Makers of small six-axis robots need a servo motor that drives one arm axis through the arm's own reducer and holds that axis when the power goes. It is a complete unit: motor, holding brake, resolver and two flying leads. It sits in the arm's casting, with gear grease against its mounting face and air of up to 40 °C, and runs continuously at its rating. Fitters bolt it in from behind and plug it in. The arm must move smoothly at creep speed.

| Item | Target or limit |
|---|---|
| Volume | 12,000 a year |
| Works cost | about €190 with leads |
| Rating | 2 N m at 4,500 rpm (940 W); 6 N m peak |
| Controller | three phases to 230 V, 4 A continuous, 12.5 A for 1 s; brake 24 V ±10 %; resolver 7 V, 10 kHz; Pt1000 input |
| Holding torque without current | at least 2.5 N m |
| Cogging | under 2 % of rated torque |
| Shaft load | 335 N radial at mid shaft end, 167.5 N axial inward |
| Bearing life at full speed | 20,000 h |
| Length behind mounting face | 155 mm at most |
| Cross-section | within the 84 mm square seat; on the cable side up to 55 mm from the axis |
| Mass | 4 kg at most |
| Arm's seat (given) | bore 78 mm; four M5 on a 100 mm circle |
| Gear's input (given) | bore 19 mm, 44 mm long, 6 mm key, M6 end screw |
| Leads | leave toward the mounting face; at least 400 mm; bear a 50 N tug |
| Arm's plugs (given) | 4.2 mm pitch, 6-way and 2-way; 3 mm pitch, 8-way |
| Sealing | no gear grease or splashes inside; the plugs stay dry in the arm |

## Design

**Turning the arm's demands into loads**

1. *Forces.* With bearings 101.5 mm apart and the gear's load 37.6 mm ahead of the front one, that bearing carries 335 × 139.1 / 101.5 = 459 N and the rear one 124 N. The brake must hold by itself, so current may only release it.

**Fitting three machines into 155 mm**

2. *Order along the shaft.* From the flange rearward come seal, front bearing, stator, brake, rear bearing and resolver. The cover ends at 140 mm. A brake behind the rear bearing would be easier to reach, but the span would shrink by about 27 mm and the front bearing's load would rise to about 504 N, about a tenth off its life. I accept a buried brake.

3. *Frameless resolver.* Its rotor sits on the shaft and its stator in the housing, 14 mm long in all. One with its own bearings, some 40 mm long, would start at 122.5 mm and end past the limit.

**Torque without a fan, smooth at creep speed**

4. *Winding.* Twelve teeth carry one coil each, against eight poles. A distributed winding crosses several slots, so its heads stand further out, and it needs inserting and lacing. Single-tooth coils are needle-wound in place and stand only 7.3 mm beyond the stack. The cost aim decides for them.

5. *Active size.* The stator is 77 mm across with a 44 mm bore and a 42.8 mm stack. At 2 N m the gap's shear stress is 2 / (2π × 0.022² × 0.0428) = 15 kPa, modest for a motor cooled through its flange. Each coil has 52 turns of 0.67 mm wire. I estimate 0.67 N m/A cold, so the back-EMF at 4,500 rpm is 0.67 × 471 / 3 × √3 = 182 V between lines. With the winding's own drops I estimate 200 V at rated load, under the 230 V supplied.

6. *Cogging.* Twelve slots and eight poles cog every 15°. Two magnet rows offset by 7.5° oppose each other's main ripple. One rotor sheet serves both rows, because the second pack is turned over. The magnets thin from 3.5 to 1.8 mm at their edges, and a 0.3 mm glass band holds them with 0.5 mm of running gap.

**Steel parts in hot aluminium**

7. *Heat.* I estimate 112 W of loss, 62 W of it in copper. At an assumed 0.6 K/W to the arm and 0.4 K/W from winding to housing, the rise is 67 + 25 = 92 K, where class F allows 105. The housing then stands at 107 °C, so its seals are FKM.

8. *Stator grip.* The stack is shrunk in with 0.09 mm. At 107 °C the frame outgrows it by about 77 × 0.9 × 10⁻⁵ × 87 = 0.06 mm, so two 2 mm dowels back the fit. At 6 N m each takes 6 / 0.0374 / 2 = 80 N, or 26 MPa.

9. *Bearings.* A 6204 in front is located both ways by a shoulder and circlips, with retaining compound because its seat also loosens when warm. A 6002 floats behind under a wave washer, since housing and shaft grow differently. Seal and front bearing are both 47 mm across and share one bore.

10. *Shaft.* C45, 19 mm at the gear. At the circlip groove, 335 N × 30 mm gives 10 N m, or 15 MPa in bending; under the bearing, 335 N × 37.6 mm on 20 mm gives 16 MPa. The gear's bore sets the size, not strength.

**A brake that holds when everything is off**

11. *Principle.* A permanent-magnet brake releases only within a window of current. Between a cold coil at 26.4 V and one at 120 °C on 21.6 V, current varies 1.7 to 1. A spring-applied brake needs only a minimum, so I choose that.

12. *Sizes.* Four springs give 4 × 64 = 256 N. Two faces at 23.4 mm mean radius hold 256 × 2 × 0.0234 × 0.4 = 4.8 N m. Ground spacers of 7.12 mm set the 0.12 mm air gap. I estimate 480 N of pull from the hot coil at 21.6 V, and release up to a worn gap of 0.27 mm. Three leaf springs on the hub's teeth take up the disc's backlash.

**Wires past the brake, and a tug on the leads**

13. *Two wire ways.* The brake body is cut away above for the leads' wires and below for a moulded duct from the stator. A ring-shaped board joins the coils into phases, and its cover carries the duct. Phases, sensor, brake coil and resolver each plug in under the rear cover, so the harness is made and tested apart.

14. *Outlet.* The leads pass a rubber grommet under a moulded cap. A ferrule crimped on each lead lies between two of the cap's walls and takes the tug, not the joints inside.

**Housings at 12,000 a year**

15. *Die casting.* A frame milled from bar starts as 84 × 84 × 84 mm, 1.6 kg of aluminium for a part of about 0.45 kg. The cost aim decides for A380 castings, turned only at seats and joints. Four slides form the frame's outside, so its flats carry no draft; between them the wall round the stator is 2.5 mm. The corners stay open behind the flange holes, so a key reaches the M5 screws from behind.

**Making**

- Frame, middle housing, rear cover: die-cast A380, turned, drilled, painted with seats masked.
- Stator and rotor sheets: stamped from varnish-coated strip, baked into packs.
- Shaft: turned, milled, seal track hardened, seats ground.
- Brake body, hub, spacers, balance rings: pressed and sintered, then ground where they fit. Armature and end plate: blanked and ground.
- Bobbins, board cover, coil former, outlet cap: injection-moulded. Grommet: moulded FKM.
- Bought: bearings, seal, O-rings, magnets, resolver, sensor, plugs, springs' wire, screws, and the mounting kit.

**Assembly and service**

1. Build and varnish the stator with board, cover and sockets. Press the stator's two dowels into the frame, warm it to 180 °C and shrink it on.
2. Press in the front bearing by its outer ring; fit the bore's circlip.
3. Slip the warmed front balance ring on the shaft, press on each pack and glue its magnets before the next, press on the rear ring, then band and balance. Add hub and leaf springs.
4. Build the brake apart, release it with 24 V and slide it on the hub. Press on the rear bearing and resolver rotor.
5. Lay the harness in the middle housing, insert the rotor and screw the brake fast.
6. Guide this rear end into the frame on a jig against the magnets' pull, with the front bearing's inner ring backed. Fit screws, shaft circlip and seal.
7. Fit the resolver stator, turn it to the commutation angle and clamp it. Connect earth and plugs; close the cover.

Four screws open the cover, and two notches take a screwdriver. Resolver, earth and plugs are then in reach. The brake needs the rotor drawn.

**Check against the brief**

| Target | Verdict |
|---|---|
| 12,000 a year | not shown: the processes suit it, but cycle times for winding and assembly must be worked out |
| Cost | not costed; served by castings, needle winding and sintered brake parts; all parts, leads and labour must be priced against €190 before release |
| 2 N m, 6 N m, controller currents | to be tested; estimated 3.45 A and 11 A |
| Continuous duty at 40 °C | to be tested under the arm's guard; 92 K is without it and rests on two assumed thermal resistances |
| Brake on 24 V ±10 % | to be tested |
| Resolver and Pt1000 inputs | met by the bought parts: a resolver for 7 V and 10 kHz, and a Pt1000 |
| Holding 2.5 N m | met by calculation at the lining's specified friction of 0.4: 4.8 N m. At an assumed 0.24, with the gap worn to 0.27 mm, 2.7 is too close to call: the lining's lowest friction, hot and worn, and the springs' tolerance must be established |
| Cogging | to be tested, together with smooth running at creep speed |
| Shaft load | met: 16 MPa at most in bending, and even four times that at a notch is 64 MPa, against about 250 MPa that C45 bears in reversed bending; the shaft circlip's groove bears about 5 kN against 167.5 N |
| Bearing life | fatigue met: front P = 0.56 × 459 + 2 × 167.5 = 592 N against 12.7 kN, about 36,000 h; rear P = 0.56 × 124 + 2 × 90 (preload) = 249 N against 5.6 kN, about 42,000 h; grease life when hot to be tested |
| Length | met, 140 mm |
| Cross-section | met: 84 mm; outlet cap 49.3 mm from the axis |
| Mass | met, 3.4 kg estimated |
| Seat, gear input, plugs | met: pilot 78 mm, four holes for M5 on 100 mm; shaft 19 × 44 mm with 6 mm key and M6 thread; plugs 4.2 mm 6-way and 2-way, 3 mm 8-way |
| Leads | length met, about 500 mm; tug to be tested |
| Sealing | to be tested |

Trade-offs I accept: a brake that cannot be changed from outside; and plugs that are unsealed and rely on the arm.

Protection from burns is missed: the housing is too hot to touch, and the warning label alone does not prevent a burn at 107 °C. Before release the arm needs a guard over the motor that lets air through but no finger, and opens only with a tool. The motor already fills its 84 mm square, so the guard has to stand on the arm. Its openings, its distance from the housing and its fixing points must be worked out with the arm's makers; the model does not yet include it. The motor must run under it at 2 N m and 4,500 rpm until its temperature settles, as even an open guard holds back some heat and the winding has only 105 − 92 = 13 K in hand.

design.py (build123d, millimetres) builds the pieces and their assembly, and ends with product, the parts list, where each made piece names the folder of its shop programs. Its other words: bodies: what moves as one, the first standing still; joins: how the copies of a body hold; joints: a tree, each at 0 in the pose drawn; after: joints that move first; holds_by: the pair that keeps a setting, or hand, or load; loose: taken away before the rest moves; stops: copies that meet at the end of a range; springs: their two ends; cables: drawn only; order: each copy with the way it comes from, and how far; show: about six seconds of the product at work; beside: lies by the product; part_of: the larger machine; in_place: wound, tied or threaded where it sits; carries: the load of its use; yearly: how many are made in a year; spec: the ratings, loads, sizes and flows of such a product; drives: what moves each axis. Part 1 of 3:

FILE: design.py
"""Robot-axis servo motor, size 84: 2 N m, 4500 rpm, with holding brake, resolver and two flying leads.

The pieces are drawn about the motor's axis: z runs rearward from the flange face, y points up.
"""
from math import atan, cos, degrees, hypot, radians, sin, tan

from build123d import *


# ---- Castings
STOCK = 0.5  # machining stock
DRAFT, CORE_DRAFT, BORE_DRAFT = 1, 2, 1
CORE_EDGE = 0.8  # radius at the cores' tips
LEAD_IN = 0.5
RELIEF_W, RELIEF_H = 1, 0.2  # at the shoulders of seats

# ---- Frame
FLANGE, FLANGE_T, FLANGE_R = 84, 5.5, 5
FLANGE_CHAMFER = 0.3  # breaks the cut edge of the flange face
HALF = FLANGE / 2
MOUNT_PCD, MOUNT_HOLE, MOUNT_CHAMFER = 100, 5.8, 0.3  # for ISO 4762 M5
MOUNT_SEAT_D, MOUNT_SEAT_Z = 10, 5  # spot faces take the draft from under the screws' heads
PILOT_D, PILOT_H, PILOT_CHAMFER = 78, 4.5, 0.8
FRAME_END = 79.5
BARREL_R, PAD, PAD_EDGE, PAD_ROOT, PAD_BEVEL, FLANGE_EDGE = 41, 24, 1.2, 1.5, 1.8, 0.8
NOTCH_R, NOTCH_END, NOSE_R = 7, 24, 4  # the deeper hollow for the mounting screws' heads
ROOM_FLOOR, LOBE_AT, LOBE_R, RIB_T = 2.5, 22.9, 8, 3
FRONT_BOSS_R, FRONT_BOSS_END, FRONT_BOSS_BEVEL, FRONT_NECK_D = 27.5, 21.6, (3.5, 1.5), 41
TIE_AT = (38.7, 20.7)
DOWEL_AT, DOWEL_D, DOWEL_L, DOWEL_HOLE_L = (18, 38.5), 2, 6, 4
M3_CLEAR, M3_THREAD, M3_DRILL = 3.4, 8, 10

# ---- Bearings and seals (ISO 15 6204 and 6002, DIN 3760, DIN 471, DIN 472)
FRONT_BEARING, FRONT_BEARING_Z = (20, 47, 14), 5.6
REAR_BEARING, REAR_BEARING_Z = (15, 32, 9), 109.6
FRONT_SEAT_D = FRONT_BEARING[1] - 0.02  # N7, and retaining compound for the warm frame: this bearing locates the rotor
REAR_SEAT_D = REAR_BEARING[1] + 0.02  # this bearing floats
SEAL_Z, SEAL_W, SEAL_SEAT_D, SEAL_TRACK_D = -3.3, 7, 47.02, 19.96  # the bearing slips past seat and track without scoring them
BORE_CLIP_T, BORE_GROOVE_D, BORE_GROOVE_W = 1.75, 49.5, 1.85
SHAFT_CLIP_T, SHAFT_GROOVE_D, SHAFT_GROOVE_W = 1.2, 19, 1.3
WAVE_GAP, WAVE_T, WAVE_PRESS = 2, 0.5, 0.2
CORD, CORD_GROOVE_W, CORD_GROOVE_H = 1.5, 2, 1.25

# ---- Stator
STATOR_D, STATOR_BORE, SHRINK = 77, 44, 0.09  # 0.035 of the shrink fit is left with the frame at 100 C
BOND = 0.01  # bonding varnish between two sheets; each pack is stacked by gauge, and pressed and baked to its height within 0.2
STACK_Z, SHEET, SHEETS = 28.5, 0.35, 119
STACK = (SHEET + BOND) * SHEETS
STACK_END = STACK_Z + STACK
SLOTS, TOOTH_W, TOOTH_TIP, YOKE, SLOT_MOUTH, LANE = 12, 5.4, 23.7, 33.7, 2.7, 2.3  # the 2 mm winding needle runs in the lane
SLOT_ANGLE = 360 / SLOTS
FIRST_TOOTH = 90 + SLOT_ANGLE / 2
STACK_DOWEL_R, STACK_DOWEL_TEETH, STACK_NOTCH_W, STACK_BOSS_AT, STACK_BOSS_D = 37.4, (3, 11), 2.1, 38, 4.6
LINER_T, LINER_CUFF, LINER_FLAP = 0.2, 2.3, 3.2  # cuffs and flaps keep 2.5 of creepage between wire and iron
BRIDGE, BRIDGE_R, BOBBIN_WALL, BOBBIN_DRAFT = 2.8, 0.5, 1.2, 0.5
BOBBIN_R, CHEEK_H, RIM_H = 35.45, 5.6, 7.6
PEG_TEETH, PEG_W, PEG_T, PEG_H, PEG_PLAY = (0, 3, 8), 3, 1, 2.4, 0.1
COIL_FROM, COIL_TO, COIL_CORE, COIL_BUILD = TOOTH_TIP + LINER_T, YOKE - LINER_T, TOOTH_W / 2 + LINER_T, 4.5
WIRE_D, PIN_AT, PIN_W, PIN_D, PIN_L, PIN_SEAT = 0.67, (22.9, 3.2), 0.6, 0.8, 6, 2.5  # the square pins' corners bite into their round seats
BOARD_D, BOARD_BORE, BOARD_T = 70.4, 43.8, 1
BOARD_Z = STACK_END + RIM_H
PIN_HOLE, PHASE_HOLE, PROBE_HOLE = 1, 1.2, 2.6
PHASE_PAD_R, PHASE_PAD_ANGLE, PHASE_PAD_STEP, PHASE_WINDOW_R = 32.4, 84.9, 7.3, 33.5
PATCH_W, PATCH_L, PATCH_CORNER, PATCH_AT, PATCH_TOOTH = 4, 13, 0.5, 31.6, 5  # under the phase wires' pads
PROBE_D, PROBE_Z = 2.2, STACK_END - 8
SHIELD_GAP, SHIELD_T, SHIELD_RIM_R = 0.6, 0.9, 32.4  # the board's cover
DUCT_W, DUCT_Y, DUCT_END, DUCT_CORNER = 18.3, (27.9, 32.3), 111, 1  # its corners follow those of the brake's wire way

# ---- Inner plugs: pitch, ways, thickness, length of the socket
PHASE_LINK, SENSOR_LINK, COIL_LINK, RESOLVER_LINK = (3, 3, 4, 12), (1.25, 2, 3.2, 8), (2, 2, 3.5, 8), (1.25, 6, 3.2, 4.5)
SOCKET_Y, SOCKET_END, PHASE_X, SOCKET_WALL, WIRE_ENTRY = 29.1, 114, 2.9, 0.6, 1.5

# ---- Rotor
POLES, SKEW = 8, 7.5
ROTOR_SHEET, PACK_SHEETS = 0.5, 42
PACK = (ROTOR_SHEET + BOND) * PACK_SHEETS
CORE_R, CORE_BORE, NIB_W, NIB_H = 17.7, 23, 1, 0.6
CORE_KEYWAY_W, CORE_KEYWAY_FLOOR, TAB_PLAY = 4, 10.3, 0.1
MAGNET_T, MAGNET_EDGE, MAGNET_SPAN = 3.5, 1.8, 41
MAGNET_L = 21.1  # ground within 0.05, and shorter than the lowest pack: what is pressed on next lands on iron
BAND_T = 0.3
BALANCE_D, BALANCE_T, BALANCE_HOLE, BALANCE_HOLE_R = 38, 4, 2.5, 15
BALANCE_BORE = CORE_BORE - 0.02  # tighter than the packs, since warm bronze grows away from the shaft

# ---- Shaft
SHAFT_TIP, SHAFT_SHOULDER, SHAFT_D, TIP_CHAMFER = -47, -3, 19, 1
SHOULDER_CHAMFER, STEP_CHAMFER = 0.2, 0.4
KEY, KEY_Z, KEY_DEPTH = (6, 6, 32), -26, 3.5  # DIN 6885 A
END_THREAD, END_THREAD_L, END_DRILL_L, END_CENTRE_D = 6, 16, 20, 8
COLLAR_D, HUB_SEAT_D, HUB_RELIEF_D, RESOLVER_SEAT_D, SHAFT_END = 26, 20, 19.5, 10, 136.5  # collar and relief are the bearings' shoulders
BEARING_FIT, CORE_FIT, HUB_FIT, KEY_FIT = 0.01, 0.03, 0.03, 0.02  # interference
HUB_KEY, HUB_KEY_DEPTH = (6, 4, 10), 2.5  # DIN 6885-3 A
END_HEX, END_HEX_L, END_HOLE_L, CENTRE_D = 4, 4, 6, 6  # to turn the shaft by hand

# ---- Brake
BRAKE_D, BRAKE_BORE, BRAKE_BOLT_R, BRAKE_RELIEF = 67, 21, 29.5, (33, 0.3)
BRAKE_TURN = -10  # the brake, its two wire ways and the stator's duct stand turned by so much
WAY_W, WAY_Y, WAY_CORNER = 19.2, 27.5, 1.2
PLATE_Z, PLATE_T, PLATE_BORE = 82.2, 3, 41
DISC_D, DISC_T, DISC_RECESS, DISC_COLLAR_D, DISC_COLLAR_L = 52, 3, 0.3, 39.4, 2.5
ARMATURE_T, ARMATURE_BORE, AIR_GAP = 4, 21.5, 0.12  # armature and spacers are ground and the disc is faced: the gap holds to 0.03
DISC_Z = PLATE_Z + PLATE_T
ARMATURE_Z = DISC_Z + DISC_T
POLE_Z, BRAKE_END = ARMATURE_Z + ARMATURE_T + AIR_GAP, 109.3
WINDOW_R, WINDOW_DEPTH = (17.2, 26), 12.8
FORMER_WALL, FORMER_L, FORMER_PLAY = 0.9, 12, 0.1
BARREL_WALL, FORMER_ROOT_R = 1, 0.5  # the former's barrel, and the radius at which its flanges meet it
NOSE_ANGLE, NOSE_W, NOSE_END, COIL_SOCKET_R, COIL_PIN_HOLE, START_SLOT_W = 80, 5.6, 32.6, 30.7, 1, 1
SPRING_R, SPRING_D, SPRING_WIRE, SPRING_L, SPRING_FREE, SPRING_POCKET = 29.8, 5.3, 1, 12, 15.5, 5.5
SPACER_D, SPACER_BORE, SPACER_PLAY = 6.2, 3.2, 0.3
SPACER_ANGLE, SPRING_ANGLE, BRAKE_MOUNT_ANGLE = 64, 35, 0
SUNK_HEAD = 6.72  # ISO 10642 M3
HUB_Z, HUB_L, HUB_KEY_PLAY = 76.2, 10.5, 0.06  # hub and leaves end 1.25 short of the armature
HUB_TEETH, HUB_ROOT, HUB_TIP, HUB_TOOTH_W, TOOTH_PLAY = 18, 15, 17.5, (3.4, 2.2), 0.1
LEAVES, LEAF_BED, LEAF_LIP_AT = 3, 0.3, 2  # a bed in three teeth's flanks; its lip holds the leaf in and stops it being flattened
LEAF_T, LEAF_W, LEAF_HOOK, LEAF_BEND_R, LEAF_CROWN_AT, LEAF_PRESS = 0.15, 1.5, 0.8, 0.23, 2.8, 0.2

# ---- Middle housing
EAR_END, MIDDLE_END = 82.5, 102.5
SIDE_PAD, BLOCK = 17, 28.8
SCALLOP_D = 6.8  # it runs out at the rear instead of ending round
BLOCK_CORES = [(19.2, 36.6, 5.6, 19), (15, -37.7, 4.8, 16.5)]  # x, y, diameter, depth
MIDDLE_PADS = (SIDE_PAD, BLOCK, SIDE_PAD, PAD)
UPPER_SCREW_AT, LOWER_SCREW_AT = (25, 36.5), (20.4, -38.5)
SPIGOT_Z, SPIGOT_PLAY, MIDDLE_BORE_R = 72.4, 0.04, 35.9  # the spigot stops 1 clear of the stack
FRONT_CORD_Z, REAR_CORD_Z, REAR_SPIGOT_D, COVER_PLAY = 77, 110.3, 74, 0.16
MIDDLE_FLOOR, WALL_END, BRAKE_PLAY = 107.8, 112.8, 0.2
REAR_BOSS_R, REAR_NECK_D = 22.5, 27
WIRE_WAY_R, WIRE_WAY_PLAY = 34.6, 0.2
CLAMP_SCREW_R, CLAMP_ANGLE, CLAMP_BOSS_D = 23.5, 60, 7.5
EARTH_R, EARTH_ANGLE, EARTH_BOSS_D, EARTH_PAD_D, EARTH_Z = 30, 150, 9.5, 12, 122
EARTH_THREAD, EARTH_DRILL, LOCK_WASHER = 8, 9.7, (4.3, 8, 0.5)

# ---- Resolver (size 15)
RESOLVER_D, RESOLVER_BORE, RESOLVER_Z, RESOLVER_L = 37, 20.6, 122.5, 14
RESOLVER_RIM_D, RESOLVER_RIM_Z, RESOLVER_RIM_T = 40, 129, 1.5
RESOLVER_SOCKET_R, RESOLVER_SOCKET_Z, CLAMP_NOTCH_W, CLAMP_NOTCH_R, CLAMP_NOTCH_CORNER = 18, 134.2, 10.5, 23.2, 1
RESOLVER_ROTOR_D, RESOLVER_ROTOR_BORE, RESOLVER_SEAT_BORE = 20, 12, 37.03
CLAMP_BORE, CLAMP_D, CLAMP_T, CLAMP_BITE = 37.4, 55, 1.5, 0.1  # the rim stands so far proud of the bosses on which the ring lands
RESOLVER_FLOOR, RIM_SEAT_D = RESOLVER_Z - 0.3, RESOLVER_RIM_D + 0.4
REAR_BOSS_END = RESOLVER_RIM_Z + RESOLVER_RIM_T - CLAMP_BITE

# ---- Rear cover
COVER_FLANGE_T, COVER_END, COVER_EDGE, COVER_WALL = 3, 140, 4.5, 2.3
COVER_HALF, COVER_PAD, COVER_BARREL_R, COVER_DRAFT = 41, 14.8, 39.8, 1.5
COVER_SEAT_END = WALL_END + 1
PRY_AT, PRY_D, PRY_DEPTH = (11, -41.7), 8, 1.2  # two notches underneath take a screwdriver

# ---- Lead outlet
OUTLET_W, OUTLET_L, OUTLET_Z, OUTLET_TOP = 26.4, 20, 91.5, 49.3
OUTLET_REAR_R, OUTLET_FRONT_R, OUTLET_WALL = 4, 1, 1.5
SHUT_OFF = 4  # the lean of the leads' opening, where the mould's halves shut on each other
OUTLET_SCREW_AT, OUTLET_RECESS_D, OUTLET_RECESS = (10.6, 1.5), 6, 4.1
OUTLET_SEAT, GASKET_T, SQUEEZE = 41, 1, 0.15
OUTLET_FOOT = OUTLET_SEAT + GASKET_T - SQUEEZE
OUTLET_WAY, OUTLET_WAY_AT, OUTLET_WAY_R = (14, 10), 3.6, 3
SKIRT_T, SKIRT_L = 1, 6.3  # the grommet lines that way
OUTLET_LAND_W, OUTLET_THREAD, OUTLET_DRILL, GROMMET_L = 27, 4.9, 5.9, 3
LEAD_D, LEAD_X, LEAD_Y = 5, 3.1, 44.7
GROMMET_BORE, OUTLET_COLLAR_D = 4.6, 4.8
FERRULE_D, FERRULE_BORE, FERRULE_L, ANCHOR_T = 5.7, 4.6, 3, 1.2
FERRULE_AT = OUTLET_WALL - OUTLET_L / 2 + GROMMET_L + ANCHOR_T

# ---- Shipping cap and label
CAP_PLAY, CAP_GRIP, CAP_GRIP_W, CAP_GRIP_L = 0.02, 0.16, 4, 2  # three beads inside grip the shaft
CAP_L, CAP_R, CAP_WALL, CAP_RIM_D, CAP_NOSE = 45.3, 10.9, 1, 32, 3.5
CAP_RIDGE_W, CAP_RIDGE_TOP, CAP_RIDGE_L, CAP_RIBS, CAP_RIB_H = 8.8, 13.5, 41.5, 64, 0.15
CAP_DIMPLE_D, CAP_DIMPLE_H = 3, 0.25
LABEL_SIDE, LABEL_Z, LABEL_T = 28, 13.5, 0.15

# ---- Plugs: pitch, columns, rows, length
POWER_PLUG, BRAKE_PLUG, FEEDBACK_PLUG = (4.2, 3, 2, 24), (4.2, 2, 1, 24), (3, 4, 2, 17)
CONTACT_Z = 3

UP = (Align.CENTER, Align.CENTER, Align.MIN)
DOWN = (Align.CENTER, Align.CENTER, Align.MAX)


def slope(angle):
    return tan(radians(angle))


def polar(radius, angle):
    return radius * cos(radians(angle)), radius * sin(radians(angle))


def corners(x, y):
    return [(x, y), (-x, y), (-x, -y), (x, -y)]


def circle_of(radius, count, start=0):
    return [polar(radius, start + 360 * k / count) for k in range(count)]


def turned(point, angle):
    return tuple(Vector(*point).rotate(Axis.Z, angle))[:2]


def link_width(link):
    pitch, ways, thickness, _ = link
    return (ways - 1) * pitch + thickness


def link_ways(link):
    pitch, ways, _, _ = link
    return [(k - (ways - 1) / 2) * pitch for k in range(ways)]


MOUNT_HOLES = circle_of(MOUNT_PCD / 2, 4, 45)
TIE_HOLES = corners(*TIE_AT)
COVER_HOLES = [(side * x, y) for x, y in (UPPER_SCREW_AT, LOWER_SCREW_AT) for side in (1, -1)]
SPACER_HOLES = circle_of(BRAKE_BOLT_R, 3, SPACER_ANGLE)
BRAKE_MOUNT_HOLES = circle_of(BRAKE_BOLT_R, 3, BRAKE_MOUNT_ANGLE)
BRAKE_SCREW_HOLES = [turned(hole, BRAKE_TURN) for hole in BRAKE_MOUNT_HOLES]
SPRING_HOLES = corners(*polar(SPRING_R, SPRING_ANGLE))
CLAMP_HOLES = circle_of(CLAMP_SCREW_R, 3, CLAMP_ANGLE)
EARTH_HOLE = polar(EARTH_R, EARTH_ANGLE)
OUTLET_HOLES = [(side * OUTLET_SCREW_AT[0], OUTLET_SCREW_AT[1]) for side in (1, -1)]
TOOTH_ANGLES = [FIRST_TOOTH + SLOT_ANGLE * k for k in range(SLOTS)]
STACK_DOWEL_ANGLES, PEG_ANGLES = ([TOOTH_ANGLES[k] for k in teeth] for teeth in (STACK_DOWEL_TEETH, PEG_TEETH))
STACK_DOWELS = [polar(STACK_DOWEL_R, angle) for angle in STACK_DOWEL_ANGLES]
PINS = [turned((PIN_AT[0], side * PIN_AT[1]), angle) for angle in TOOTH_ANGLES for side in (-1, 1)]  # each coil's start, then its end
# The duct lies below the axis; the sensor stands in it over the lowest slot's lane
DUCT_TURN = BRAKE_TURN + 180
PHASE_SOCKET_AT = (PHASE_X, SOCKET_Y + PHASE_LINK[2] / 2)
SENSOR_AT = ((SOCKET_Y + SENSOR_LINK[2] / 2) * slope(BRAKE_TURN), SOCKET_Y + SENSOR_LINK[2] / 2)
PHASE_PADS = [polar(PHASE_PAD_R, DUCT_TURN + PHASE_PAD_ANGLE + k * PHASE_PAD_STEP) for k in (-1, 0, 1)]
PROBE_AT = turned(SENSOR_AT, DUCT_TURN)
PRY_NOTCHES = [(side * PRY_AT[0], PRY_AT[1]) for side in (1, -1)]
FRONT_BEARING_END = FRONT_BEARING_Z + FRONT_BEARING[2]
REAR_BEARING_END = REAR_BEARING_Z + REAR_BEARING[2]
OUTLET_PLANE = Plane((0, OUTLET_SEAT, OUTLET_Z), x_dir=(-1, 0, 0), z_dir=(0, 1, 0))


# ---------------------------------------------------------------- shared sketches


def frontward(z, sketch, length, taper):
    """The sketch, laid at z and extruded toward the flange with draft."""
    with BuildPart() as prism:
        extrude(sketch, length, taper=taper)
    return Plane((0, 0, z), x_dir=(-1, 0, 0), z_dir=(0, 0, -1)) * prism.part


def half_section(*points):
    """A section of (radius, z) points, to be revolved about Z."""
    with BuildSketch(Plane.XZ) as section:
        Polygon(*points, align=None)
    return section.sketch


def drilling(diameter, depth, thread=0, thread_depth=0):
    """A blind hole below z = 0 that ends in the drill's point; a thread is drawn at its major diameter."""
    r = diameter / 2
    mouth = [(thread / 2, 0), (thread / 2, -thread_depth), (r, -thread_depth)] if thread else [(r, 0)]
    with BuildPart() as hole:
        revolve(half_section((0, 0), *mouth, (r, -depth), (0, -depth - r / slope(70))), Axis.Z)
    return hole.part


def padded_barrel(z, half, pads, barrel, edge=PAD_EDGE, root=PAD_ROOT, lean=0, soften=fillet):
    """The body's outline: a round barrel with four flat pads (half widths: side, top, side, bottom). Without a barrel they meet in the root radius."""
    with BuildSketch(Plane.XY.offset(z)) as outline:
        for k, pad in enumerate(pads):
            waist = pad + half * slope(lean)
            Polygon((0, -waist), (half, -pad), (half, pad), (0, waist), align=None, rotation=90 * k)
        if barrel:
            Circle(barrel)
        fillet([v for v in outline.vertices() if max(abs(v.X), abs(v.Y)) < half - 0.01], root)
        soften([v for v in outline.vertices() if max(abs(v.X), abs(v.Y)) > half - 0.01], edge)
    return outline.sketch


def cord_groove(diameter, z):
    """The groove for an O-ring of 1.5 mm cord in a spigot."""
    root, w = diameter / 2 - CORD_GROOVE_H, CORD_GROOVE_W / 2
    return half_section((root, z - w), (diameter / 2 + 1, z - w), (diameter / 2 + 1, z + w), (root, z + w))


def brake_outline(*sides):
    """The brake's rim, with a wire way above (1) or below (-1)."""
    with BuildSketch() as outline:
        Circle(BRAKE_D / 2)
        with Locations(*[(0, side * (WAY_Y + WAY_W / 2)) for side in sides]):
            RectangleRounded(WAY_W, WAY_W, WAY_CORNER, mode=Mode.SUBTRACT)
    return outline.sketch


def hub_tooth(play=0):
    """The corners of one tooth, which lies along +x."""
    root, tip = (w / 2 + play for w in HUB_TOOTH_W)
    return [(HUB_ROOT - 0.3, -root), (HUB_TIP + play, -tip), (HUB_TIP + play, tip), (HUB_ROOT - 0.3, root)]


def on_flank(along, depth):
    """A point so far out along that tooth's +y flank, and so deep under it."""
    tip, root = (Vector(*p) for p in hub_tooth()[2:])
    outward = (tip - root).normalized()
    return root + outward * along + outward.rotate(Axis.Z, -90) * depth


def hub_teeth(z, play=0):
    """The outline of the brake hub, or with play that of the friction disc's bore."""
    bedded = hub_tooth()[:3] + [tuple(on_flank(*p))[:2] for p in ((LEAF_LIP_AT, 0), (LEAF_LIP_AT, LEAF_BED), (0, LEAF_BED))]
    with BuildSketch(Plane.XY.offset(z)) as teeth:
        Circle(HUB_ROOT + play)
        for k in range(HUB_TEETH):
            plain = play or k % (HUB_TEETH // LEAVES)
            Polygon(*(hub_tooth(play) if plain else bedded), align=None, rotation=360 * k / HUB_TEETH)
    return teeth.sketch


# ---------------------------------------------------------------- housings


def frame_casting():
    """The frame as it leaves the die: four slides form its outside, so that the flats have no taper."""
    front, rear, seat = -PILOT_H - STOCK, FRAME_END + STOCK, FRONT_BEARING[1] / 2 - STOCK
    ledge, pilot = STACK_Z - STOCK, PILOT_D / 2 + STOCK
    mouth = STATOR_D / 2 - 0.25
    seat_foot = mouth - (rear - ledge) * slope(BORE_DRAFT)
    room_r = seat_foot - 0.1
    with BuildPart() as room:  # the cored room round the front bearing's boss
        lean = (ledge - ROOM_FLOOR) * slope(CORE_DRAFT)
        with Locations((0, 0, ROOM_FLOOR)):
            Cone(room_r - (ledge - ROOM_FLOOR) * slope(BORE_DRAFT), room_r, ledge - ROOM_FLOOR, align=UP)
        with BuildSketch(Plane.XY.offset(ROOM_FLOOR)):
            with Locations(*corners(LOBE_AT + HALF / 2, LOBE_AT + HALF / 2)):
                RectangleRounded(HALF + 2 * lean, HALF + 2 * lean, LOBE_R + lean)
        extrude(amount=ledge - ROOM_FLOOR, taper=CORE_DRAFT, mode=Mode.SUBTRACT)
        boss_foot = FRONT_BOSS_R + (FRONT_BOSS_END - ROOM_FLOOR) * slope(CORE_DRAFT)
        revolve(half_section(
            (0, ROOM_FLOOR), (boss_foot, ROOM_FLOOR), (FRONT_BOSS_R, FRONT_BOSS_END - FRONT_BOSS_BEVEL[1]),
            (FRONT_BOSS_R - FRONT_BOSS_BEVEL[0], FRONT_BOSS_END), (0, FRONT_BOSS_END)), Axis.Z, mode=Mode.SUBTRACT)
        for turn in (0, 90):
            with BuildSketch(Plane.XY.offset(ROOM_FLOOR)):
                Rectangle(FLANGE, RIB_T + 1, rotation=turn)
            extrude(amount=FRONT_BEARING_END - 2 - ROOM_FLOOR, taper=CORE_DRAFT, mode=Mode.SUBTRACT)
        fillet([e for e in room.edges() if e.bounding_box().min.Z < ROOM_FLOOR + 0.1], CORE_EDGE)
    with BuildPart() as casting:
        with BuildSketch(Plane.XY.offset(-STOCK)):
            RectangleRounded(FLANGE, FLANGE, FLANGE_R)
        extrude(amount=FLANGE_T + 1)
        revolve(half_section((30, FLANGE_T + 0.1), (60, FLANGE_T - 0.5), (60, 10), (30, 10)), Axis.Z, mode=Mode.SUBTRACT)  # the slides' draft
        fillet(casting.faces().filter_by(GeomType.CONE)[0].outer_wire().edges().filter_by(lambda e: (e @ 0.5).length > HALF - 1), FLANGE_EDGE)
        extrude(padded_barrel(0, HALF, [PAD] * 4, 0, PAD_BEVEL, NOTCH_R, CORE_DRAFT, chamfer), NOTCH_END + NOSE_R)
        extrude(padded_barrel(NOTCH_END + NOSE_R, HALF, [PAD] * 4, BARREL_R, PAD_BEVEL, PAD_ROOT, CORE_DRAFT, chamfer), rear - NOTCH_END - NOSE_R)
        with BuildSketch(Plane.XZ):  # the barrel's rounded front end
            with BuildLine():
                nose = RadiusArc((BARREL_R - NOSE_R, NOTCH_END), (BARREL_R, NOTCH_END + NOSE_R), -NOSE_R - 0.5)
                Polyline(nose @ 1, (0, NOTCH_END + NOSE_R), (0, NOTCH_END), nose @ 0)
            make_face()
        revolve(axis=Axis.Z)
        revolve(half_section((0, front), (pilot, front), (pilot + 0.2, -2 * STOCK), (pilot + 0.7, -STOCK), (0, -STOCK)), Axis.Z)
        revolve(half_section((0, ledge), (seat_foot, ledge), (mouth, rear), (0, rear)), Axis.Z, mode=Mode.SUBTRACT)
        add(room.part, mode=Mode.SUBTRACT)
        with Locations(*[(*polar(STACK_BOSS_AT, angle), ROOM_FLOOR - 1) for angle in STACK_DOWEL_ANGLES]):  # bosses for the stator's dowels
            tall = STACK_Z + STOCK - ROOM_FLOOR + 1
            Cone(STACK_BOSS_D / 2 + tall * slope(CORE_DRAFT), STACK_BOSS_D / 2, tall, align=UP)
        shoulder, neck = FRONT_BEARING_END - STOCK, FRONT_NECK_D / 2 - STOCK
        revolve(half_section((0, front), (seat + 0.2, front), (seat - 0.7, shoulder - STOCK), (seat - 1.2, shoulder), (neck, shoulder), (neck - 0.3, FRONT_BOSS_END), (0, FRONT_BOSS_END)), Axis.Z, mode=Mode.SUBTRACT)
    return casting.part


def make_frame():
    seal, seat, pilot, bore, c = SEAL_SEAT_D / 2, FRONT_SEAT_D / 2, PILOT_D / 2, STATOR_D / 2, LEAD_IN
    groove_r, groove_z = BORE_GROOVE_D / 2, FRONT_BEARING_Z - BORE_GROOVE_W
    with BuildPart() as frame:
        add(frame_casting())
        # Flange face, pilot, and one bore for the seal, the DIN 472 ring and the 6204 bearing
        revolve(half_section(
            (0, -10), (FLANGE, -10), (FLANGE, 0), (pilot, 0), (pilot, PILOT_CHAMFER - PILOT_H), (pilot - PILOT_CHAMFER, -PILOT_H),
            (seal + 0.8, -PILOT_H), (seal, 0.8 - PILOT_H), (seal, groove_z), (groove_r, groove_z), (groove_r, FRONT_BEARING_Z),
            (seat, FRONT_BEARING_Z), (seat, FRONT_BEARING_END), (FRONT_NECK_D / 2, FRONT_BEARING_END),
            (FRONT_NECK_D / 2, FRONT_BOSS_END + 1), (0, FRONT_BOSS_END + 1)), Axis.Z, mode=Mode.SUBTRACT)
        chamfer(frame.faces().filter_by(Plane.XY).sort_by(Axis.Z)[1].outer_wire().edges(), FLANGE_CHAMFER)
        revolve(cord_groove(PILOT_D, -CORD_GROOVE_W / 2), Axis.Z, mode=Mode.SUBTRACT)  # takes the kit's O-ring
        # Stator seat and joint face
        revolve(half_section(
            (0, STACK_Z), (bore + RELIEF_H, STACK_Z), (bore + RELIEF_H, STACK_Z + RELIEF_W), (bore, STACK_Z + RELIEF_W), (bore, FRAME_END - 2 * c), (bore + c, FRAME_END), (FLANGE, FRAME_END),
            (FLANGE, FRAME_END + 5), (0, FRAME_END + 5)), Axis.Z, mode=Mode.SUBTRACT)
        with Locations(*MOUNT_HOLES):
            Cylinder(MOUNT_HOLE / 2, FLANGE_T + 1, align=UP, mode=Mode.SUBTRACT)
            Cone(MOUNT_HOLE / 2 + MOUNT_CHAMFER, MOUNT_HOLE / 2 - 1, MOUNT_CHAMFER + 1, align=UP, mode=Mode.SUBTRACT)
            with Locations((0, 0, MOUNT_SEAT_Z)):
                Cylinder(MOUNT_SEAT_D / 2, 1, align=UP, mode=Mode.SUBTRACT)
        with Locations(*[(x, y, STACK_Z) for x, y in STACK_DOWELS]):
            add(drilling(DOWEL_D, DOWEL_HOLE_L), mode=Mode.SUBTRACT)
        with Locations((0, 0, FRAME_END)):
            with Locations(*TIE_HOLES):
                add(drilling(2.5, M3_DRILL, 3, M3_THREAD), mode=Mode.SUBTRACT)
            with Locations(DOWEL_AT):
                add(drilling(DOWEL_D, DOWEL_HOLE_L), mode=Mode.SUBTRACT)
    return frame.part


def middle_housing_casting():
    """The middle housing as cast; the die parts at the back of the ears."""
    front, rear = FRAME_END - STOCK, MIDDLE_END + STOCK
    lip, wall, boss_end = SPIGOT_Z - STOCK, WALL_END, REAR_BOSS_END + STOCK
    spigot, rear_spigot = STATOR_D / 2 + STOCK, REAR_SPIGOT_D / 2 + STOCK
    floor_r = MIDDLE_BORE_R - (MIDDLE_FLOOR - lip) * slope(1.8)
    recess, seat, neck, resolver = BRAKE_D / 2 - STOCK, REAR_BEARING[1] / 2 - STOCK, REAR_NECK_D / 2 - STOCK, RESOLVER_D / 2 - STOCK
    washer, resolver_floor = REAR_BEARING_END + WAVE_GAP - STOCK, RESOLVER_FLOOR + STOCK
    with BuildPart() as casting:
        add(frontward(EAR_END, padded_barrel(0, HALF, [PAD] * 4, BARREL_R), EAR_END - front, DRAFT))
        extrude(padded_barrel(EAR_END, HALF, MIDDLE_PADS, BARREL_R), rear - EAR_END, taper=DRAFT)
        with BuildSketch(mode=Mode.PRIVATE) as block:  # the outlet block's rounded shoulders
            with Locations((0, HALF)):
                RectangleRounded(2 * BLOCK, HALF / 2, PAD_EDGE, align=(Align.CENTER, Align.MAX))
        shoulders = frontward(EAR_END, block.sketch, PAD_EDGE, DRAFT)
        add(shoulders.fillet(1, shoulders.edges().group_by(Axis.Z)[0]))
        with Locations(*[(x, y, EAR_END) for x, y in TIE_HOLES]):  # room for the screws' heads and the key
            Cone(SCALLOP_D / 2, SCALLOP_D / 2 + 0.6, rear - EAR_END, align=UP, mode=Mode.SUBTRACT)
        # Both spigots and the boss for rear bearing and resolver
        revolve(half_section(
            (0, lip), (spigot, lip), (spigot + 0.2, front - STOCK), (spigot + 0.7, front), (rear_spigot + 0.7, rear), (rear_spigot + 0.2, rear + STOCK),
            (rear_spigot, wall), (REAR_BOSS_R + 1.6, wall),
            (REAR_BOSS_R + 0.6, wall + 1), (REAR_BOSS_R, boss_end), (0, boss_end)), Axis.Z)
        with Locations(*[(x, y, wall) for x, y in CLAMP_HOLES]):
            Cone(CLAMP_BOSS_D / 2 + 0.6, CLAMP_BOSS_D / 2, boss_end - wall, align=UP)
        with BuildSketch(Plane.XY.offset(wall)):
            with PolarLocations(EARTH_R, 1, EARTH_ANGLE):
                Circle(EARTH_BOSS_D / 2)
                Rectangle(EARTH_BOSS_D, RIB_T, align=(Align.MAX, Align.CENTER))
        extrude(amount=EARTH_Z + STOCK - wall, taper=CORE_DRAFT)
        for x, y, d, depth in BLOCK_CORES:  # pins take the mass out of the blocks
            with Locations((x, y, rear), (-x, y, rear)):
                pin = Cone(d / 2 - 0.6, d / 2, depth, align=DOWN, mode=Mode.PRIVATE)
            add(pin.fillet(1, pin.edges().group_by(Axis.Z)[0]), mode=Mode.SUBTRACT)
        revolve(half_section(
            (0, lip), (MIDDLE_BORE_R, lip), (floor_r, MIDDLE_FLOOR), (recess + 0.1, MIDDLE_FLOOR), (recess, BRAKE_END - STOCK),
            (seat + 0.2, BRAKE_END - STOCK), (seat - 0.4, washer - STOCK), (seat - 0.9, washer), (neck, washer), (neck - 0.2, resolver_floor),
            (resolver - 0.2, resolver_floor), (resolver + 0.2, boss_end), (0, boss_end)), Axis.Z, mode=Mode.SUBTRACT)
        with BuildSketch(Plane.XY.offset(MIDDLE_FLOOR)) as ways:  # the leads pass above the brake, the stator's duct below
            with PolarLocations(WAY_Y - WIRE_WAY_PLAY, 2, 90 + BRAKE_TURN):
                Rectangle(WAY_W, WAY_W + 2 * WIRE_WAY_PLAY, align=(Align.MIN, Align.CENTER))
            Circle(WIRE_WAY_R, mode=Mode.INTERSECT)
            fillet(ways.vertices(), CORE_EDGE)
        extrude(amount=wall - MIDDLE_FLOOR, taper=CORE_DRAFT, mode=Mode.SUBTRACT)
    return casting.part


def make_middle_housing():
    spigot, rear_spigot, c = (STATOR_D - SPIGOT_PLAY) / 2, (REAR_SPIGOT_D - COVER_PLAY) / 2, LEAD_IN
    recess, seat, neck, resolver = (BRAKE_D + BRAKE_PLAY) / 2, REAR_SEAT_D / 2, REAR_NECK_D / 2, RESOLVER_SEAT_BORE / 2
    washer = REAR_BEARING_END + WAVE_GAP
    with BuildPart() as housing:
        add(middle_housing_casting())
        # Joint faces and spigots with their O-ring grooves
        revolve(half_section((0, SPIGOT_Z - 5), (FLANGE, SPIGOT_Z - 5), (FLANGE, FRAME_END), (spigot, FRAME_END), (spigot, SPIGOT_Z + c), (spigot - c, SPIGOT_Z), (0, SPIGOT_Z)), Axis.Z, mode=Mode.SUBTRACT)
        revolve(half_section((FLANGE, MIDDLE_END), (FLANGE, WALL_END + 1), (rear_spigot - c - 1, WALL_END + 1), (rear_spigot, WALL_END - c), (rear_spigot, MIDDLE_END)), Axis.Z, mode=Mode.SUBTRACT)
        revolve(cord_groove(STATOR_D, FRONT_CORD_Z), Axis.Z, mode=Mode.SUBTRACT)
        revolve(cord_groove(REAR_SPIGOT_D, REAR_CORD_Z), Axis.Z, mode=Mode.SUBTRACT)
        # Seats of brake, 6002 bearing and size 15 resolver
        revolve(half_section(
            (0, MIDDLE_FLOOR - 1), (recess, MIDDLE_FLOOR - 1), (recess, BRAKE_END), (seat + c, BRAKE_END), (seat, BRAKE_END + c), (seat, washer),
            (neck, washer), (neck, RESOLVER_FLOOR), (resolver, RESOLVER_FLOOR), (resolver, RESOLVER_RIM_Z - c), (resolver + c, RESOLVER_RIM_Z),
            (RIM_SEAT_D / 2, RESOLVER_RIM_Z), (RIM_SEAT_D / 2, REAR_BOSS_END), (HALF, REAR_BOSS_END), (HALF, REAR_BOSS_END + 5), (0, REAR_BOSS_END + 5)), Axis.Z, mode=Mode.SUBTRACT)
        with Locations(*[(x, y, FRAME_END) for x, y in TIE_HOLES]):
            Cylinder(M3_CLEAR / 2, EAR_END - FRAME_END, align=UP, mode=Mode.SUBTRACT)
        with Locations(*[(x, y, BRAKE_END) for x, y in BRAKE_SCREW_HOLES]):
            Cylinder(M3_CLEAR / 2, WALL_END - BRAKE_END, align=UP, mode=Mode.SUBTRACT)
        with Locations(*[(x, y, MIDDLE_END) for x, y in COVER_HOLES], *[(x, y, REAR_BOSS_END) for x, y in CLAMP_HOLES]):
            add(drilling(2.5, M3_DRILL, 3, M3_THREAD), mode=Mode.SUBTRACT)
        with Locations((*EARTH_HOLE, EARTH_Z)):  # the earth lug's pad is spot-faced, and masked for painting
            Cylinder(EARTH_PAD_D / 2, 2 * STOCK, align=UP, mode=Mode.SUBTRACT)
            add(drilling(3.3, EARTH_DRILL, 4, EARTH_THREAD), mode=Mode.SUBTRACT)
        with Locations(Pos(*DOWEL_AT, FRAME_END) * Rot(180, 0, 0)):
            add(drilling(DOWEL_D + 0.2, DOWEL_HOLE_L), mode=Mode.SUBTRACT)
        # Seat, way and threads of the lead outlet
        with BuildSketch(OUTLET_PLANE):
            Rectangle(OUTLET_LAND_W, FLANGE)
        extrude(amount=HALF - OUTLET_SEAT, mode=Mode.SUBTRACT)
        with BuildSketch(OUTLET_PLANE):
            with Locations((0, OUTLET_WAY_AT)):
                RectangleRounded(*OUTLET_WAY, OUTLET_WAY_R)
        extrude(amount=-9, mode=Mode.SUBTRACT)
        with Locations(OUTLET_PLANE.location):
            with Locations(*OUTLET_HOLES):
                add(drilling(2.05, OUTLET_DRILL, 2.5, OUTLET_THREAD), mode=Mode.SUBTRACT)
    return housing.part


def cover_outline(z, inset=0):
    lean = (z - MIDDLE_END - COVER_FLANGE_T) * slope(COVER_DRAFT)
    pad = COVER_PAD - lean - inset / 2
    return padded_barrel(z, COVER_HALF - lean - inset, [pad] * 4, COVER_BARREL_R - lean - inset, edge=1.6, root=1.6)


def rear_cover_casting():
    face, back = MIDDLE_END - STOCK, MIDDLE_END + COVER_FLANGE_T
    lean, shoulder, floor = (MIDDLE_END - EAR_END) * slope(DRAFT), COVER_END - COVER_EDGE, COVER_END - COVER_WALL
    mouth = REAR_SPIGOT_D / 2 - 0.3
    with BuildPart() as casting:
        extrude(padded_barrel(face, HALF - lean, [pad - lean for pad in MIDDLE_PADS], BARREL_R - lean, edge=0.8), back - face, taper=DRAFT)
        extrude(cover_outline(back), shoulder - back, taper=COVER_DRAFT)
        loft([cover_outline(shoulder + COVER_EDGE * sin(radians(a)), COVER_EDGE * (1 - cos(radians(a)))) for a in range(0, 91, 15)])
        with BuildSketch(Plane.XZ) as room:
            Polygon((0, face), (mouth, face), (mouth - (floor - face) * slope(1.7), floor), (0, floor), align=None)
            fillet(room.vertices().group_by(Axis.Y)[-1].sort_by(Axis.X)[-1], COVER_EDGE - 1)
        revolve(axis=Axis.Z, mode=Mode.SUBTRACT)
    return casting.part


def make_rear_cover():
    seat, c = REAR_SPIGOT_D / 2, LEAD_IN
    with BuildPart() as cover:
        add(rear_cover_casting())
        revolve(half_section(
            (0, MIDDLE_END - 5), (FLANGE, MIDDLE_END - 5), (FLANGE, MIDDLE_END), (seat + c, MIDDLE_END), (seat, MIDDLE_END + 2 * c),
            (seat, COVER_SEAT_END), (0, COVER_SEAT_END)), Axis.Z, mode=Mode.SUBTRACT)
        with Locations(*[(x, y, MIDDLE_END) for x, y in COVER_HOLES]):
            Cylinder(M3_CLEAR / 2, COVER_FLANGE_T, align=UP, mode=Mode.SUBTRACT)
        with Locations(*[(x, y, MIDDLE_END) for x, y in PRY_NOTCHES]):
            Cylinder(PRY_D / 2, PRY_DEPTH, align=UP, mode=Mode.SUBTRACT)
    return cover.part


# ---------------------------------------------------------------- lead outlet


def outlet_outline(inset=0):
    with BuildSketch() as outline:
        Rectangle(OUTLET_W - 2 * inset, OUTLET_L - 2 * inset)
        fillet(outline.vertices().group_by(Axis.Y)[-1], OUTLET_REAR_R - inset)
        fillet(outline.vertices().group_by(Axis.Y)[0], OUTLET_FRONT_R)
    return outline.sketch


def anchor_wall(y):
    """It hangs from the outlet cap's roof and straddles both leads"""
    height, centre, r = OUTLET_TOP - OUTLET_FOOT - OUTLET_WALL, LEAD_Y - OUTLET_FOOT, LEAD_D / 2
    thin = ANCHOR_T / 2 - height * slope(DRAFT)
    with BuildPart() as wall:
        with BuildSketch(Plane.YZ):
            Polygon((y - thin, 0), (y + thin, 0), (y + ANCHOR_T / 2, height), (y - ANCHOR_T / 2, height), align=None)
        extrude(amount=OUTLET_W / 2, both=True)
        with BuildSketch(Plane.XZ.offset(-y)):
            with Locations((LEAD_X, centre), (-LEAD_X, centre)):
                Circle(r)
                Polygon((-r - 0.1, -centre), (r + 0.1, -centre), (r, 0), (-r, 0), align=None)
        extrude(amount=ANCHOR_T, both=True, mode=Mode.SUBTRACT)
    return wall.part


def outlet_room():
    """What the mould's core forms in the outlet cap: the wires' room and the leads' opening."""
    height = OUTLET_TOP - OUTLET_FOOT - OUTLET_WALL
    with BuildPart() as room:
        extrude(outlet_outline(OUTLET_WALL), height, taper=DRAFT)
        with Locations(*OUTLET_HOLES):
            Cone(OUTLET_RECESS_D / 2 + 1.2, OUTLET_RECESS_D / 2 + 1.3, height, align=UP, mode=Mode.SUBTRACT)
        for y in (FERRULE_AT - ANCHOR_T / 2, FERRULE_AT + FERRULE_L + ANCHOR_T / 2):  # two walls shut the leads' ferrules in
            add(anchor_wall(y), mode=Mode.SUBTRACT)
        with BuildSketch(Plane.XZ.offset(OUTLET_L / 2 - 2 * OUTLET_WALL)) as mouth:
            half, top = LEAD_X + LEAD_D / 2 + 0.3, height - 0.2
            foot = half + top * slope(SHUT_OFF)
            Polygon((-foot, 0), (foot, 0), (half, top), (-half, top), align=None)
            fillet(mouth.vertices().group_by(Axis.Y)[-1], LEAD_D / 2)
        extrude(amount=3 * OUTLET_WALL)
    return room.part


def make_outlet_cap():
    height = OUTLET_TOP - OUTLET_FOOT
    with BuildPart() as cap:
        extrude(outlet_outline(), height, taper=DRAFT)
        fillet(cap.edges().group_by(Axis.Z)[-1], 0.5)
        add(outlet_room(), mode=Mode.SUBTRACT)
        for x, y in OUTLET_HOLES:
            with BuildSketch(Plane.XY.offset(height - OUTLET_RECESS)):  # the screw's recess opens to the side
                with Locations((x, y)):
                    Circle(OUTLET_RECESS_D / 2)
                with Locations((x * 1.25, y)):
                    Rectangle(OUTLET_RECESS_D - 1, OUTLET_RECESS_D - 1)
            extrude(amount=OUTLET_RECESS, taper=-DRAFT, mode=Mode.SUBTRACT)
        with Locations(*OUTLET_HOLES):
            Cone(1.4, 1.45, height - OUTLET_RECESS, align=UP, mode=Mode.SUBTRACT)
            # Collars land on the housing and set the gasket's squeeze
            Cone(OUTLET_COLLAR_D / 2 - 0.05, OUTLET_COLLAR_D / 2, OUTLET_FOOT - OUTLET_SEAT, align=DOWN)
            Cone(1.45, 1.4, OUTLET_FOOT - OUTLET_SEAT, align=DOWN, mode=Mode.SUBTRACT)
    return cap.part


def make_grommet():
    """Gasket under the outlet cap, with the block that seals both leads and the skirt that keeps their wires off the housing's edges"""
    front = OUTLET_WALL - OUTLET_L / 2
    with BuildSketch() as way:
        with Locations((0, OUTLET_WAY_AT)):
            RectangleRounded(*OUTLET_WAY, OUTLET_WAY_R)
    opening = offset(way.sketch, -SKIRT_T)
    with BuildPart() as grommet:
        with BuildSketch():
            add(outlet_outline())
            add(opening, mode=Mode.SUBTRACT)
            with Locations(*[(1.25 * x, y) for x, y in OUTLET_HOLES]):
                SlotCenterToCenter(OUTLET_SCREW_AT[0] / 2, OUTLET_COLLAR_D + 0.2, mode=Mode.SUBTRACT)
        extrude(amount=GASKET_T)
        extrude(way.sketch - opening, -SKIRT_L, taper=DRAFT)
        with BuildSketch(Plane.XY.offset(GASKET_T)):
            with Locations((0, front + GROMMET_L / 2)):
                RectangleRounded(OUTLET_W - 2 * OUTLET_WALL, GROMMET_L, OUTLET_FRONT_R)
        extrude(amount=OUTLET_TOP - OUTLET_WALL + 2 * SQUEEZE - OUTLET_SEAT - GASKET_T, taper=DRAFT)
        with BuildSketch(Plane.XZ):
            with Locations((LEAD_X, LEAD_Y - OUTLET_SEAT), (-LEAD_X, LEAD_Y - OUTLET_SEAT)):
                Circle(GROMMET_BORE / 2)
        extrude(amount=OUTLET_L / 2, mode=Mode.SUBTRACT)
    return grommet.part


def make_lead_ferrule():
    """Crimped into the lead's sheath, it takes a pull or a push to the outlet cap"""
    return make_ring(FERRULE_BORE, FERRULE_D, FERRULE_L)


# ---------------------------------------------------------------- inner plugs


def link_mouth(link, z, grip=0):
    """The outline of a socket's mouth or its plug's nose; one cut corner keys it."""
    with BuildSketch(Plane.XY.offset(z)) as mouth:
        Rectangle(link_width(link) - 2 * SOCKET_WALL + grip, link[2] - 2 * SOCKET_WALL + grip)
        chamfer(mouth.vertices().group_by(Axis.Y)[-1].sort_by(Axis.X)[-1], SOCKET_WALL)
    return mouth.sketch


def make_socket(link):
    """It stands on z = 0, mouth up; its contacts and latch are not drawn"""
    _, _, thickness, length = link
    with BuildPart() as socket:
        Box(link_width(link), thickness, length, align=UP)
        extrude(link_mouth(link, length / 2), length / 2, mode=Mode.SUBTRACT)
    return socket.part


def make_inner_plug(link):
    """Drawn where it sits in its socket; the wires enter at the top."""
    pitch, _, thickness, length = link
    with BuildPart() as plug:
        extrude(link_mouth(link, length / 2, 0.02), length / 2)
        with Locations((0, 0, length)):
            Box(link_width(link), thickness, length / 2, align=UP)
        with Locations(*[(x, 0, 1.5 * length) for x in link_ways(link)]):
            Cylinder(0.35 * pitch, WIRE_ENTRY, align=DOWN, mode=Mode.SUBTRACT)
    return plug.part


def make_phase_socket():
    with BuildPart() as socket:
        add(make_socket(PHASE_LINK))
        with Locations(*[(x, 0) for x in link_ways(PHASE_LINK)]):
            Cylinder(0.35 * PHASE_LINK[0], WIRE_ENTRY, align=UP, mode=Mode.SUBTRACT)
    return socket.part


def make_coil_socket():
    """The brake coil's two ends are wrapped round its pins and soldered."""
    with BuildPart() as socket:
        add(make_socket(COIL_LINK))
        with Locations(*[(x, 0) for x in link_ways(COIL_LINK)]):
            Cylinder(PIN_D / 2, FORMER_WALL + WIRE_ENTRY, align=DOWN)
    return socket.part

# ---------------------------------------------------------------- stator


def slot_outline():
    """One slot, lying along +x between two teeth; its mouth runs into the bore."""
    half = SLOT_ANGLE / 2
    side = [turned((x, TOOTH_W / 2), -half) for x in (TOOTH_TIP, YOKE)]
    lip, bottom = (x / cos(radians(half)) - width / 2 * slope(half) for x, width in ((TOOTH_TIP, SLOT_MOUTH), (YOKE, LANE)))
    lower = [(STATOR_BORE / 2 - 1, -SLOT_MOUTH / 2), (lip, -SLOT_MOUTH / 2), *side, (bottom, -LANE / 2)]
    return [*lower, *[(x, -y) for x, y in reversed(lower)]]


def make_stator_lamination():
    """Two notches clock the sheets in the bonding jig, and the pack on the frame's dowels, which take its torque."""
    with BuildPart() as lamination:
        with BuildSketch():
            Circle((STATOR_D + SHRINK) / 2)
            Circle(STATOR_BORE / 2, mode=Mode.SUBTRACT)
            with PolarLocations(0, SLOTS, FIRST_TOOTH + SLOT_ANGLE / 2):
                Polygon(*slot_outline(), align=None, mode=Mode.SUBTRACT)
            for angle in STACK_DOWEL_ANGLES:
                with PolarLocations(STACK_DOWEL_R + 1, 1, angle):
                    SlotCenterToCenter(2, STACK_NOTCH_W, mode=Mode.SUBTRACT)
        extrude(amount=SHEET)
    return lamination.part


def make_slot_liner():
    """It lines the whole slot and stands out at both ends. Its flaps guard the mouth in winding, and are then folded back round the coils."""
    lip = slot_outline()[1][0]
    with BuildPart() as liner:
        with BuildSketch():
            slot = Polygon(*slot_outline()[2:-2], (TOOTH_TIP / cos(radians(SLOT_ANGLE / 2)), 0), align=None)
            offset(slot, -LINER_T, kind=Kind.INTERSECTION, mode=Mode.SUBTRACT)
            with Locations((lip + LINER_T, 0)):
                Rectangle(LINER_FLAP, LANE, align=(Align.MIN, Align.CENTER))
            Rectangle(2 * (lip + LINER_FLAP + 1), LANE - 2 * LINER_T, mode=Mode.SUBTRACT)
        extrude(amount=STACK / 2 + LINER_CUFF, both=True)
    return liner.part


def bobbin_tooth():
    """What covers the end of one tooth (along +x): a hollow bridge, and the inner cheek with the seats of two terminal pins."""
    lip = turned(slot_outline()[1], SLOT_ANGLE / 2)[1]
    with BuildPart() as tooth:
        with BuildSketch():
            Polygon((0, 0), (TOOTH_TIP, -lip), (TOOTH_TIP, lip), align=None)
            Circle(STATOR_BORE / 2, mode=Mode.SUBTRACT)
        extrude(amount=CHEEK_H, taper=BOBBIN_DRAFT)
        with BuildSketch(Plane.YZ.offset(TOOTH_TIP - 0.5)) as bridge:
            Rectangle(TOOTH_W, BRIDGE, align=(Align.CENTER, Align.MIN))
            fillet(bridge.vertices().group_by(Axis.Y)[-1], BRIDGE_R)
        extrude(amount=YOKE - TOOTH_TIP + 1)
        with BuildSketch():
            with Locations(((TOOTH_TIP + YOKE) / 2, 0)):
                RectangleRounded(YOKE - TOOTH_TIP, TOOTH_W - 2 * BOBBIN_WALL, BRIDGE_R)
        extrude(amount=BRIDGE - BOBBIN_WALL, taper=DRAFT, mode=Mode.SUBTRACT)
        with Locations(*[(PIN_AT[0], side * PIN_AT[1], CHEEK_H) for side in (-1, 1)]):
            Cylinder(PIN_D / 2, PIN_SEAT, align=DOWN, mode=Mode.SUBTRACT)
    return tooth.part


def make_bobbin():
    """One ring lies on each end of the stack (z = 0), held by the liners' cuffs. Three pegs, unevenly spaced, lead the board on to the pins."""
    inside = [turned(point, angle + SLOT_ANGLE / 2) for angle in TOOTH_ANGLES for point in slot_outline()[4:6]]
    with BuildPart() as bobbin:
        with BuildSketch():
            Circle(BOBBIN_R)
            RegularPolygon(YOKE + BOBBIN_WALL, SLOTS, major_radius=False, mode=Mode.INTERSECT)
        extrude(amount=RIM_H, taper=BOBBIN_DRAFT)
        with BuildSketch():
            Polygon(*inside, align=None)
        extrude(amount=RIM_H, taper=-BOBBIN_DRAFT, mode=Mode.SUBTRACT)
        with PolarLocations(0, SLOTS, FIRST_TOOTH):
            add(bobbin_tooth())
        for angle in PEG_ANGLES:
            with BuildSketch(Plane.YZ.rotated((0, 0, angle)).offset(YOKE + (BOBBIN_WALL - PEG_T) / 2)) as peg:
                with Locations((0, RIM_H)):
                    Rectangle(PEG_W, PEG_H, align=(Align.CENTER, Align.MIN))
                chamfer(peg.vertices().group_by(Axis.Y)[-1], 0.7)
            extrude(amount=PEG_T)
    return bobbin.part


def make_terminal_pin():
    with BuildPart() as pin:
        Box(PIN_W, PIN_W, PIN_L, align=UP)
        chamfer(pin.edges().filter_by(Plane.XY), 0.2)
    return pin.part


def make_coil():
    """52 turns about a tooth; the winder wraps each end of the wire twice round its terminal pin."""
    core_l, free = STACK + 2 * BRIDGE, COIL_CORE + LANE / 2 / cos(radians(SLOT_ANGLE / 2))
    full = (COIL_BUILD + free) / slope(SLOT_ANGLE / 2)
    with BuildPart() as coil:
        for x in (COIL_FROM, full, COIL_TO):
            build = min(x * slope(SLOT_ANGLE / 2) - free, COIL_BUILD)
            with BuildSketch(Plane.YZ.offset(x)):
                RectangleRounded(2 * (COIL_CORE + build), core_l + 2 * build, build + BRIDGE_R)
        loft(ruled=True)
        with BuildSketch(Plane.YZ):
            RectangleRounded(2 * COIL_CORE, core_l, BRIDGE_R)
        extrude(amount=YOKE, mode=Mode.SUBTRACT)
        with Locations(*[(PIN_AT[0], side * PIN_AT[1], STACK / 2 + CHEEK_H + WIRE_D) for side in (-1, 1)]):
            Cylinder(PIN_D / 2 + WIRE_D, 2 * WIRE_D)
            Cylinder(WIRE_D / 2, full - PIN_AT[0], rotation=(0, 90, 0), align=UP)
            Cylinder(PIN_D / 2, 2 * WIRE_D, mode=Mode.SUBTRACT)
    return coil.part


def board_outline():
    """The ring of the board and its cover, notched for the bobbin's pegs."""
    with BuildSketch() as outline:
        Circle(BOARD_D / 2)
        Circle(BOARD_BORE / 2, mode=Mode.SUBTRACT)
        for angle in PEG_ANGLES:
            with PolarLocations(YOKE - 0.4, 1, angle):
                RectangleRounded(PEG_W, PEG_W + 2 * PEG_PLAY, 0.5, align=(Align.MIN, Align.CENTER), mode=Mode.SUBTRACT)
    return outline.sketch


def make_connection_board():
    """Joins four coils in series for each phase, and the phases in star. The temperature sensor only passes through it."""
    with BuildPart() as board:
        with BuildSketch():
            add(board_outline())
            for holes, d in ((PINS, PIN_HOLE), (PHASE_PADS, PHASE_HOLE), ([PROBE_AT], PROBE_HOLE)):
                with Locations(*holes):
                    Circle(d / 2, mode=Mode.SUBTRACT)
        extrude(amount=BOARD_T)
    return board.part


def make_pad_insulator():
    """Stuck under the board, it parts the phase wires' joints from the coil below them; the wires' tips and the solder stop on it."""
    with BuildPart() as patch:
        with BuildSketch():
            RectangleRounded(PATCH_W, PATCH_L, PATCH_CORNER)
        extrude(amount=LINER_T)
    return patch.part


def make_board_cover():
    """It keeps the brake and its dust off the board. Its duct leads the phase wires and, behind a rib, the sensor past the brake, and carries their sockets."""
    top = SHIELD_GAP + SHIELD_T
    tall = DUCT_END - BOARD_Z - BOARD_T - top
    lean = 0.6 * tall * slope(BOBBIN_DRAFT)
    with BuildSketch(mode=Mode.PRIVATE) as grooves:
        for x, link in ((PHASE_X, PHASE_LINK), (SENSOR_AT[0], SENSOR_LINK)):
            with Locations((x, SOCKET_Y + lean)):
                Rectangle(link_width(link) - 2 * lean, DUCT_Y[1] - SOCKET_Y, align=(Align.CENTER, Align.MIN))
    with BuildPart() as cover:
        extrude(board_outline(), top)
        Cylinder(SHIELD_RIM_R, SHIELD_GAP, align=UP, mode=Mode.SUBTRACT)
        with BuildSketch(Plane.XY.rotated((0, 0, DUCT_TURN))):  # the window over the phase wires' pads
            with Locations((PHASE_X, SOCKET_Y + lean)):
                Rectangle(link_width(PHASE_LINK) - 2 * lean, BOARD_D / 2, align=(Align.CENTER, Align.MIN))
            Circle(PHASE_WINDOW_R, mode=Mode.INTERSECT)
            add(grooves.sketch)
        extrude(amount=top, mode=Mode.SUBTRACT)
        with BuildSketch(Plane.XY.offset(top).rotated((0, 0, DUCT_TURN))) as duct:
            with Locations((0, DUCT_Y[0])):
                Rectangle(DUCT_W, DUCT_Y[1] - DUCT_Y[0], align=(Align.CENTER, Align.MIN))
            fillet(duct.vertices().group_by(Axis.Y)[0], DUCT_CORNER)
            add(grooves.sketch, mode=Mode.SUBTRACT)
        extrude(amount=tall, taper=BOBBIN_DRAFT)
    return cover.part


def make_temperature_sensor():
    """A Pt1000 at the tip of a stem with reinforced insulation, which reaches from its socket into the lane between two coils."""
    with BuildPart() as sensor:
        add(make_socket(SENSOR_LINK))
        Cylinder(PROBE_D / 2, SOCKET_END - SENSOR_LINK[3] - PROBE_Z, align=DOWN)
        chamfer(sensor.edges().sort_by(Axis.Z)[0], LEAD_IN)
    return sensor.part


# ---------------------------------------------------------------- rotor

# Diameter and rear end of each of the shaft's steps
SHAFT_STEPS = [
    (SHAFT_D + BEARING_FIT, SHAFT_SHOULDER), (FRONT_BEARING[0] + BEARING_FIT, FRONT_BEARING_END), (COLLAR_D, STACK_Z - BALANCE_T),
    (CORE_BORE + CORE_FIT, HUB_Z), (HUB_SEAT_D + HUB_FIT, HUB_Z + HUB_L + 1), (HUB_RELIEF_D, REAR_BEARING_Z),
    (REAR_BEARING[0] + BEARING_FIT, RESOLVER_Z), (RESOLVER_SEAT_D, SHAFT_END),
]
# Root diameter, start and width: the DIN 471 groove, then the grinding relief at each shoulder
SHAFT_GROOVES = [
    (SHAFT_GROOVE_D, FRONT_BEARING_Z - SHAFT_GROOVE_W, SHAFT_GROOVE_W),
    *[(SHAFT_STEPS[k][0] - 2 * RELIEF_H, SHAFT_STEPS[k][1] - RELIEF_W, RELIEF_W) for k in (0, 1)],
    *[(SHAFT_STEPS[k][0] - 2 * RELIEF_H, SHAFT_STEPS[k - 1][1], RELIEF_W) for k in (4, 6, 7)],
    (SHAFT_STEPS[3][0] - 2 * RELIEF_H, SHAFT_STEPS[2][1], RELIEF_W),
]
SEAL_TRACK = (SEAL_TRACK_D, SHAFT_SHOULDER, FRONT_BEARING_Z - SHAFT_GROOVE_W - SHAFT_SHOULDER)
HUB_KEY_Z = HUB_Z + HUB_L / 2
CORE_KEYWAY_Z = (STACK_Z, HUB_Z)  # it runs out at the hub's shoulder
KEYWAYS = [(KEY, KEY_Z, SHAFT_D / 2 - KEY_DEPTH), (HUB_KEY, HUB_KEY_Z, HUB_SEAT_D / 2 - HUB_KEY_DEPTH)]


def shaft_profile():
    """(radius, z) from tip to tail, with a lead-in at the end from which each seat is fitted."""
    points, start = [], SHAFT_TIP
    for k, (d, end) in enumerate(SHAFT_STEPS):
        r, c = d / 2, (TIP_CHAMFER, SHOULDER_CHAMFER, STEP_CHAMFER)[min(k, 2)]
        points += [(r - c, start), (r, start + c)] if k < 3 else [(r, start)]
        points += [(r, end)] if k < 2 else [(r, end - c), (HUB_RELIEF_D / 2, end)] if k == 4 else [(r, end - c), (r - c, end)]
        start = end
    return [p for k, p in enumerate(points) if k == 0 or hypot(p[0] - points[k - 1][0], p[1] - points[k - 1][1]) > 0.05]
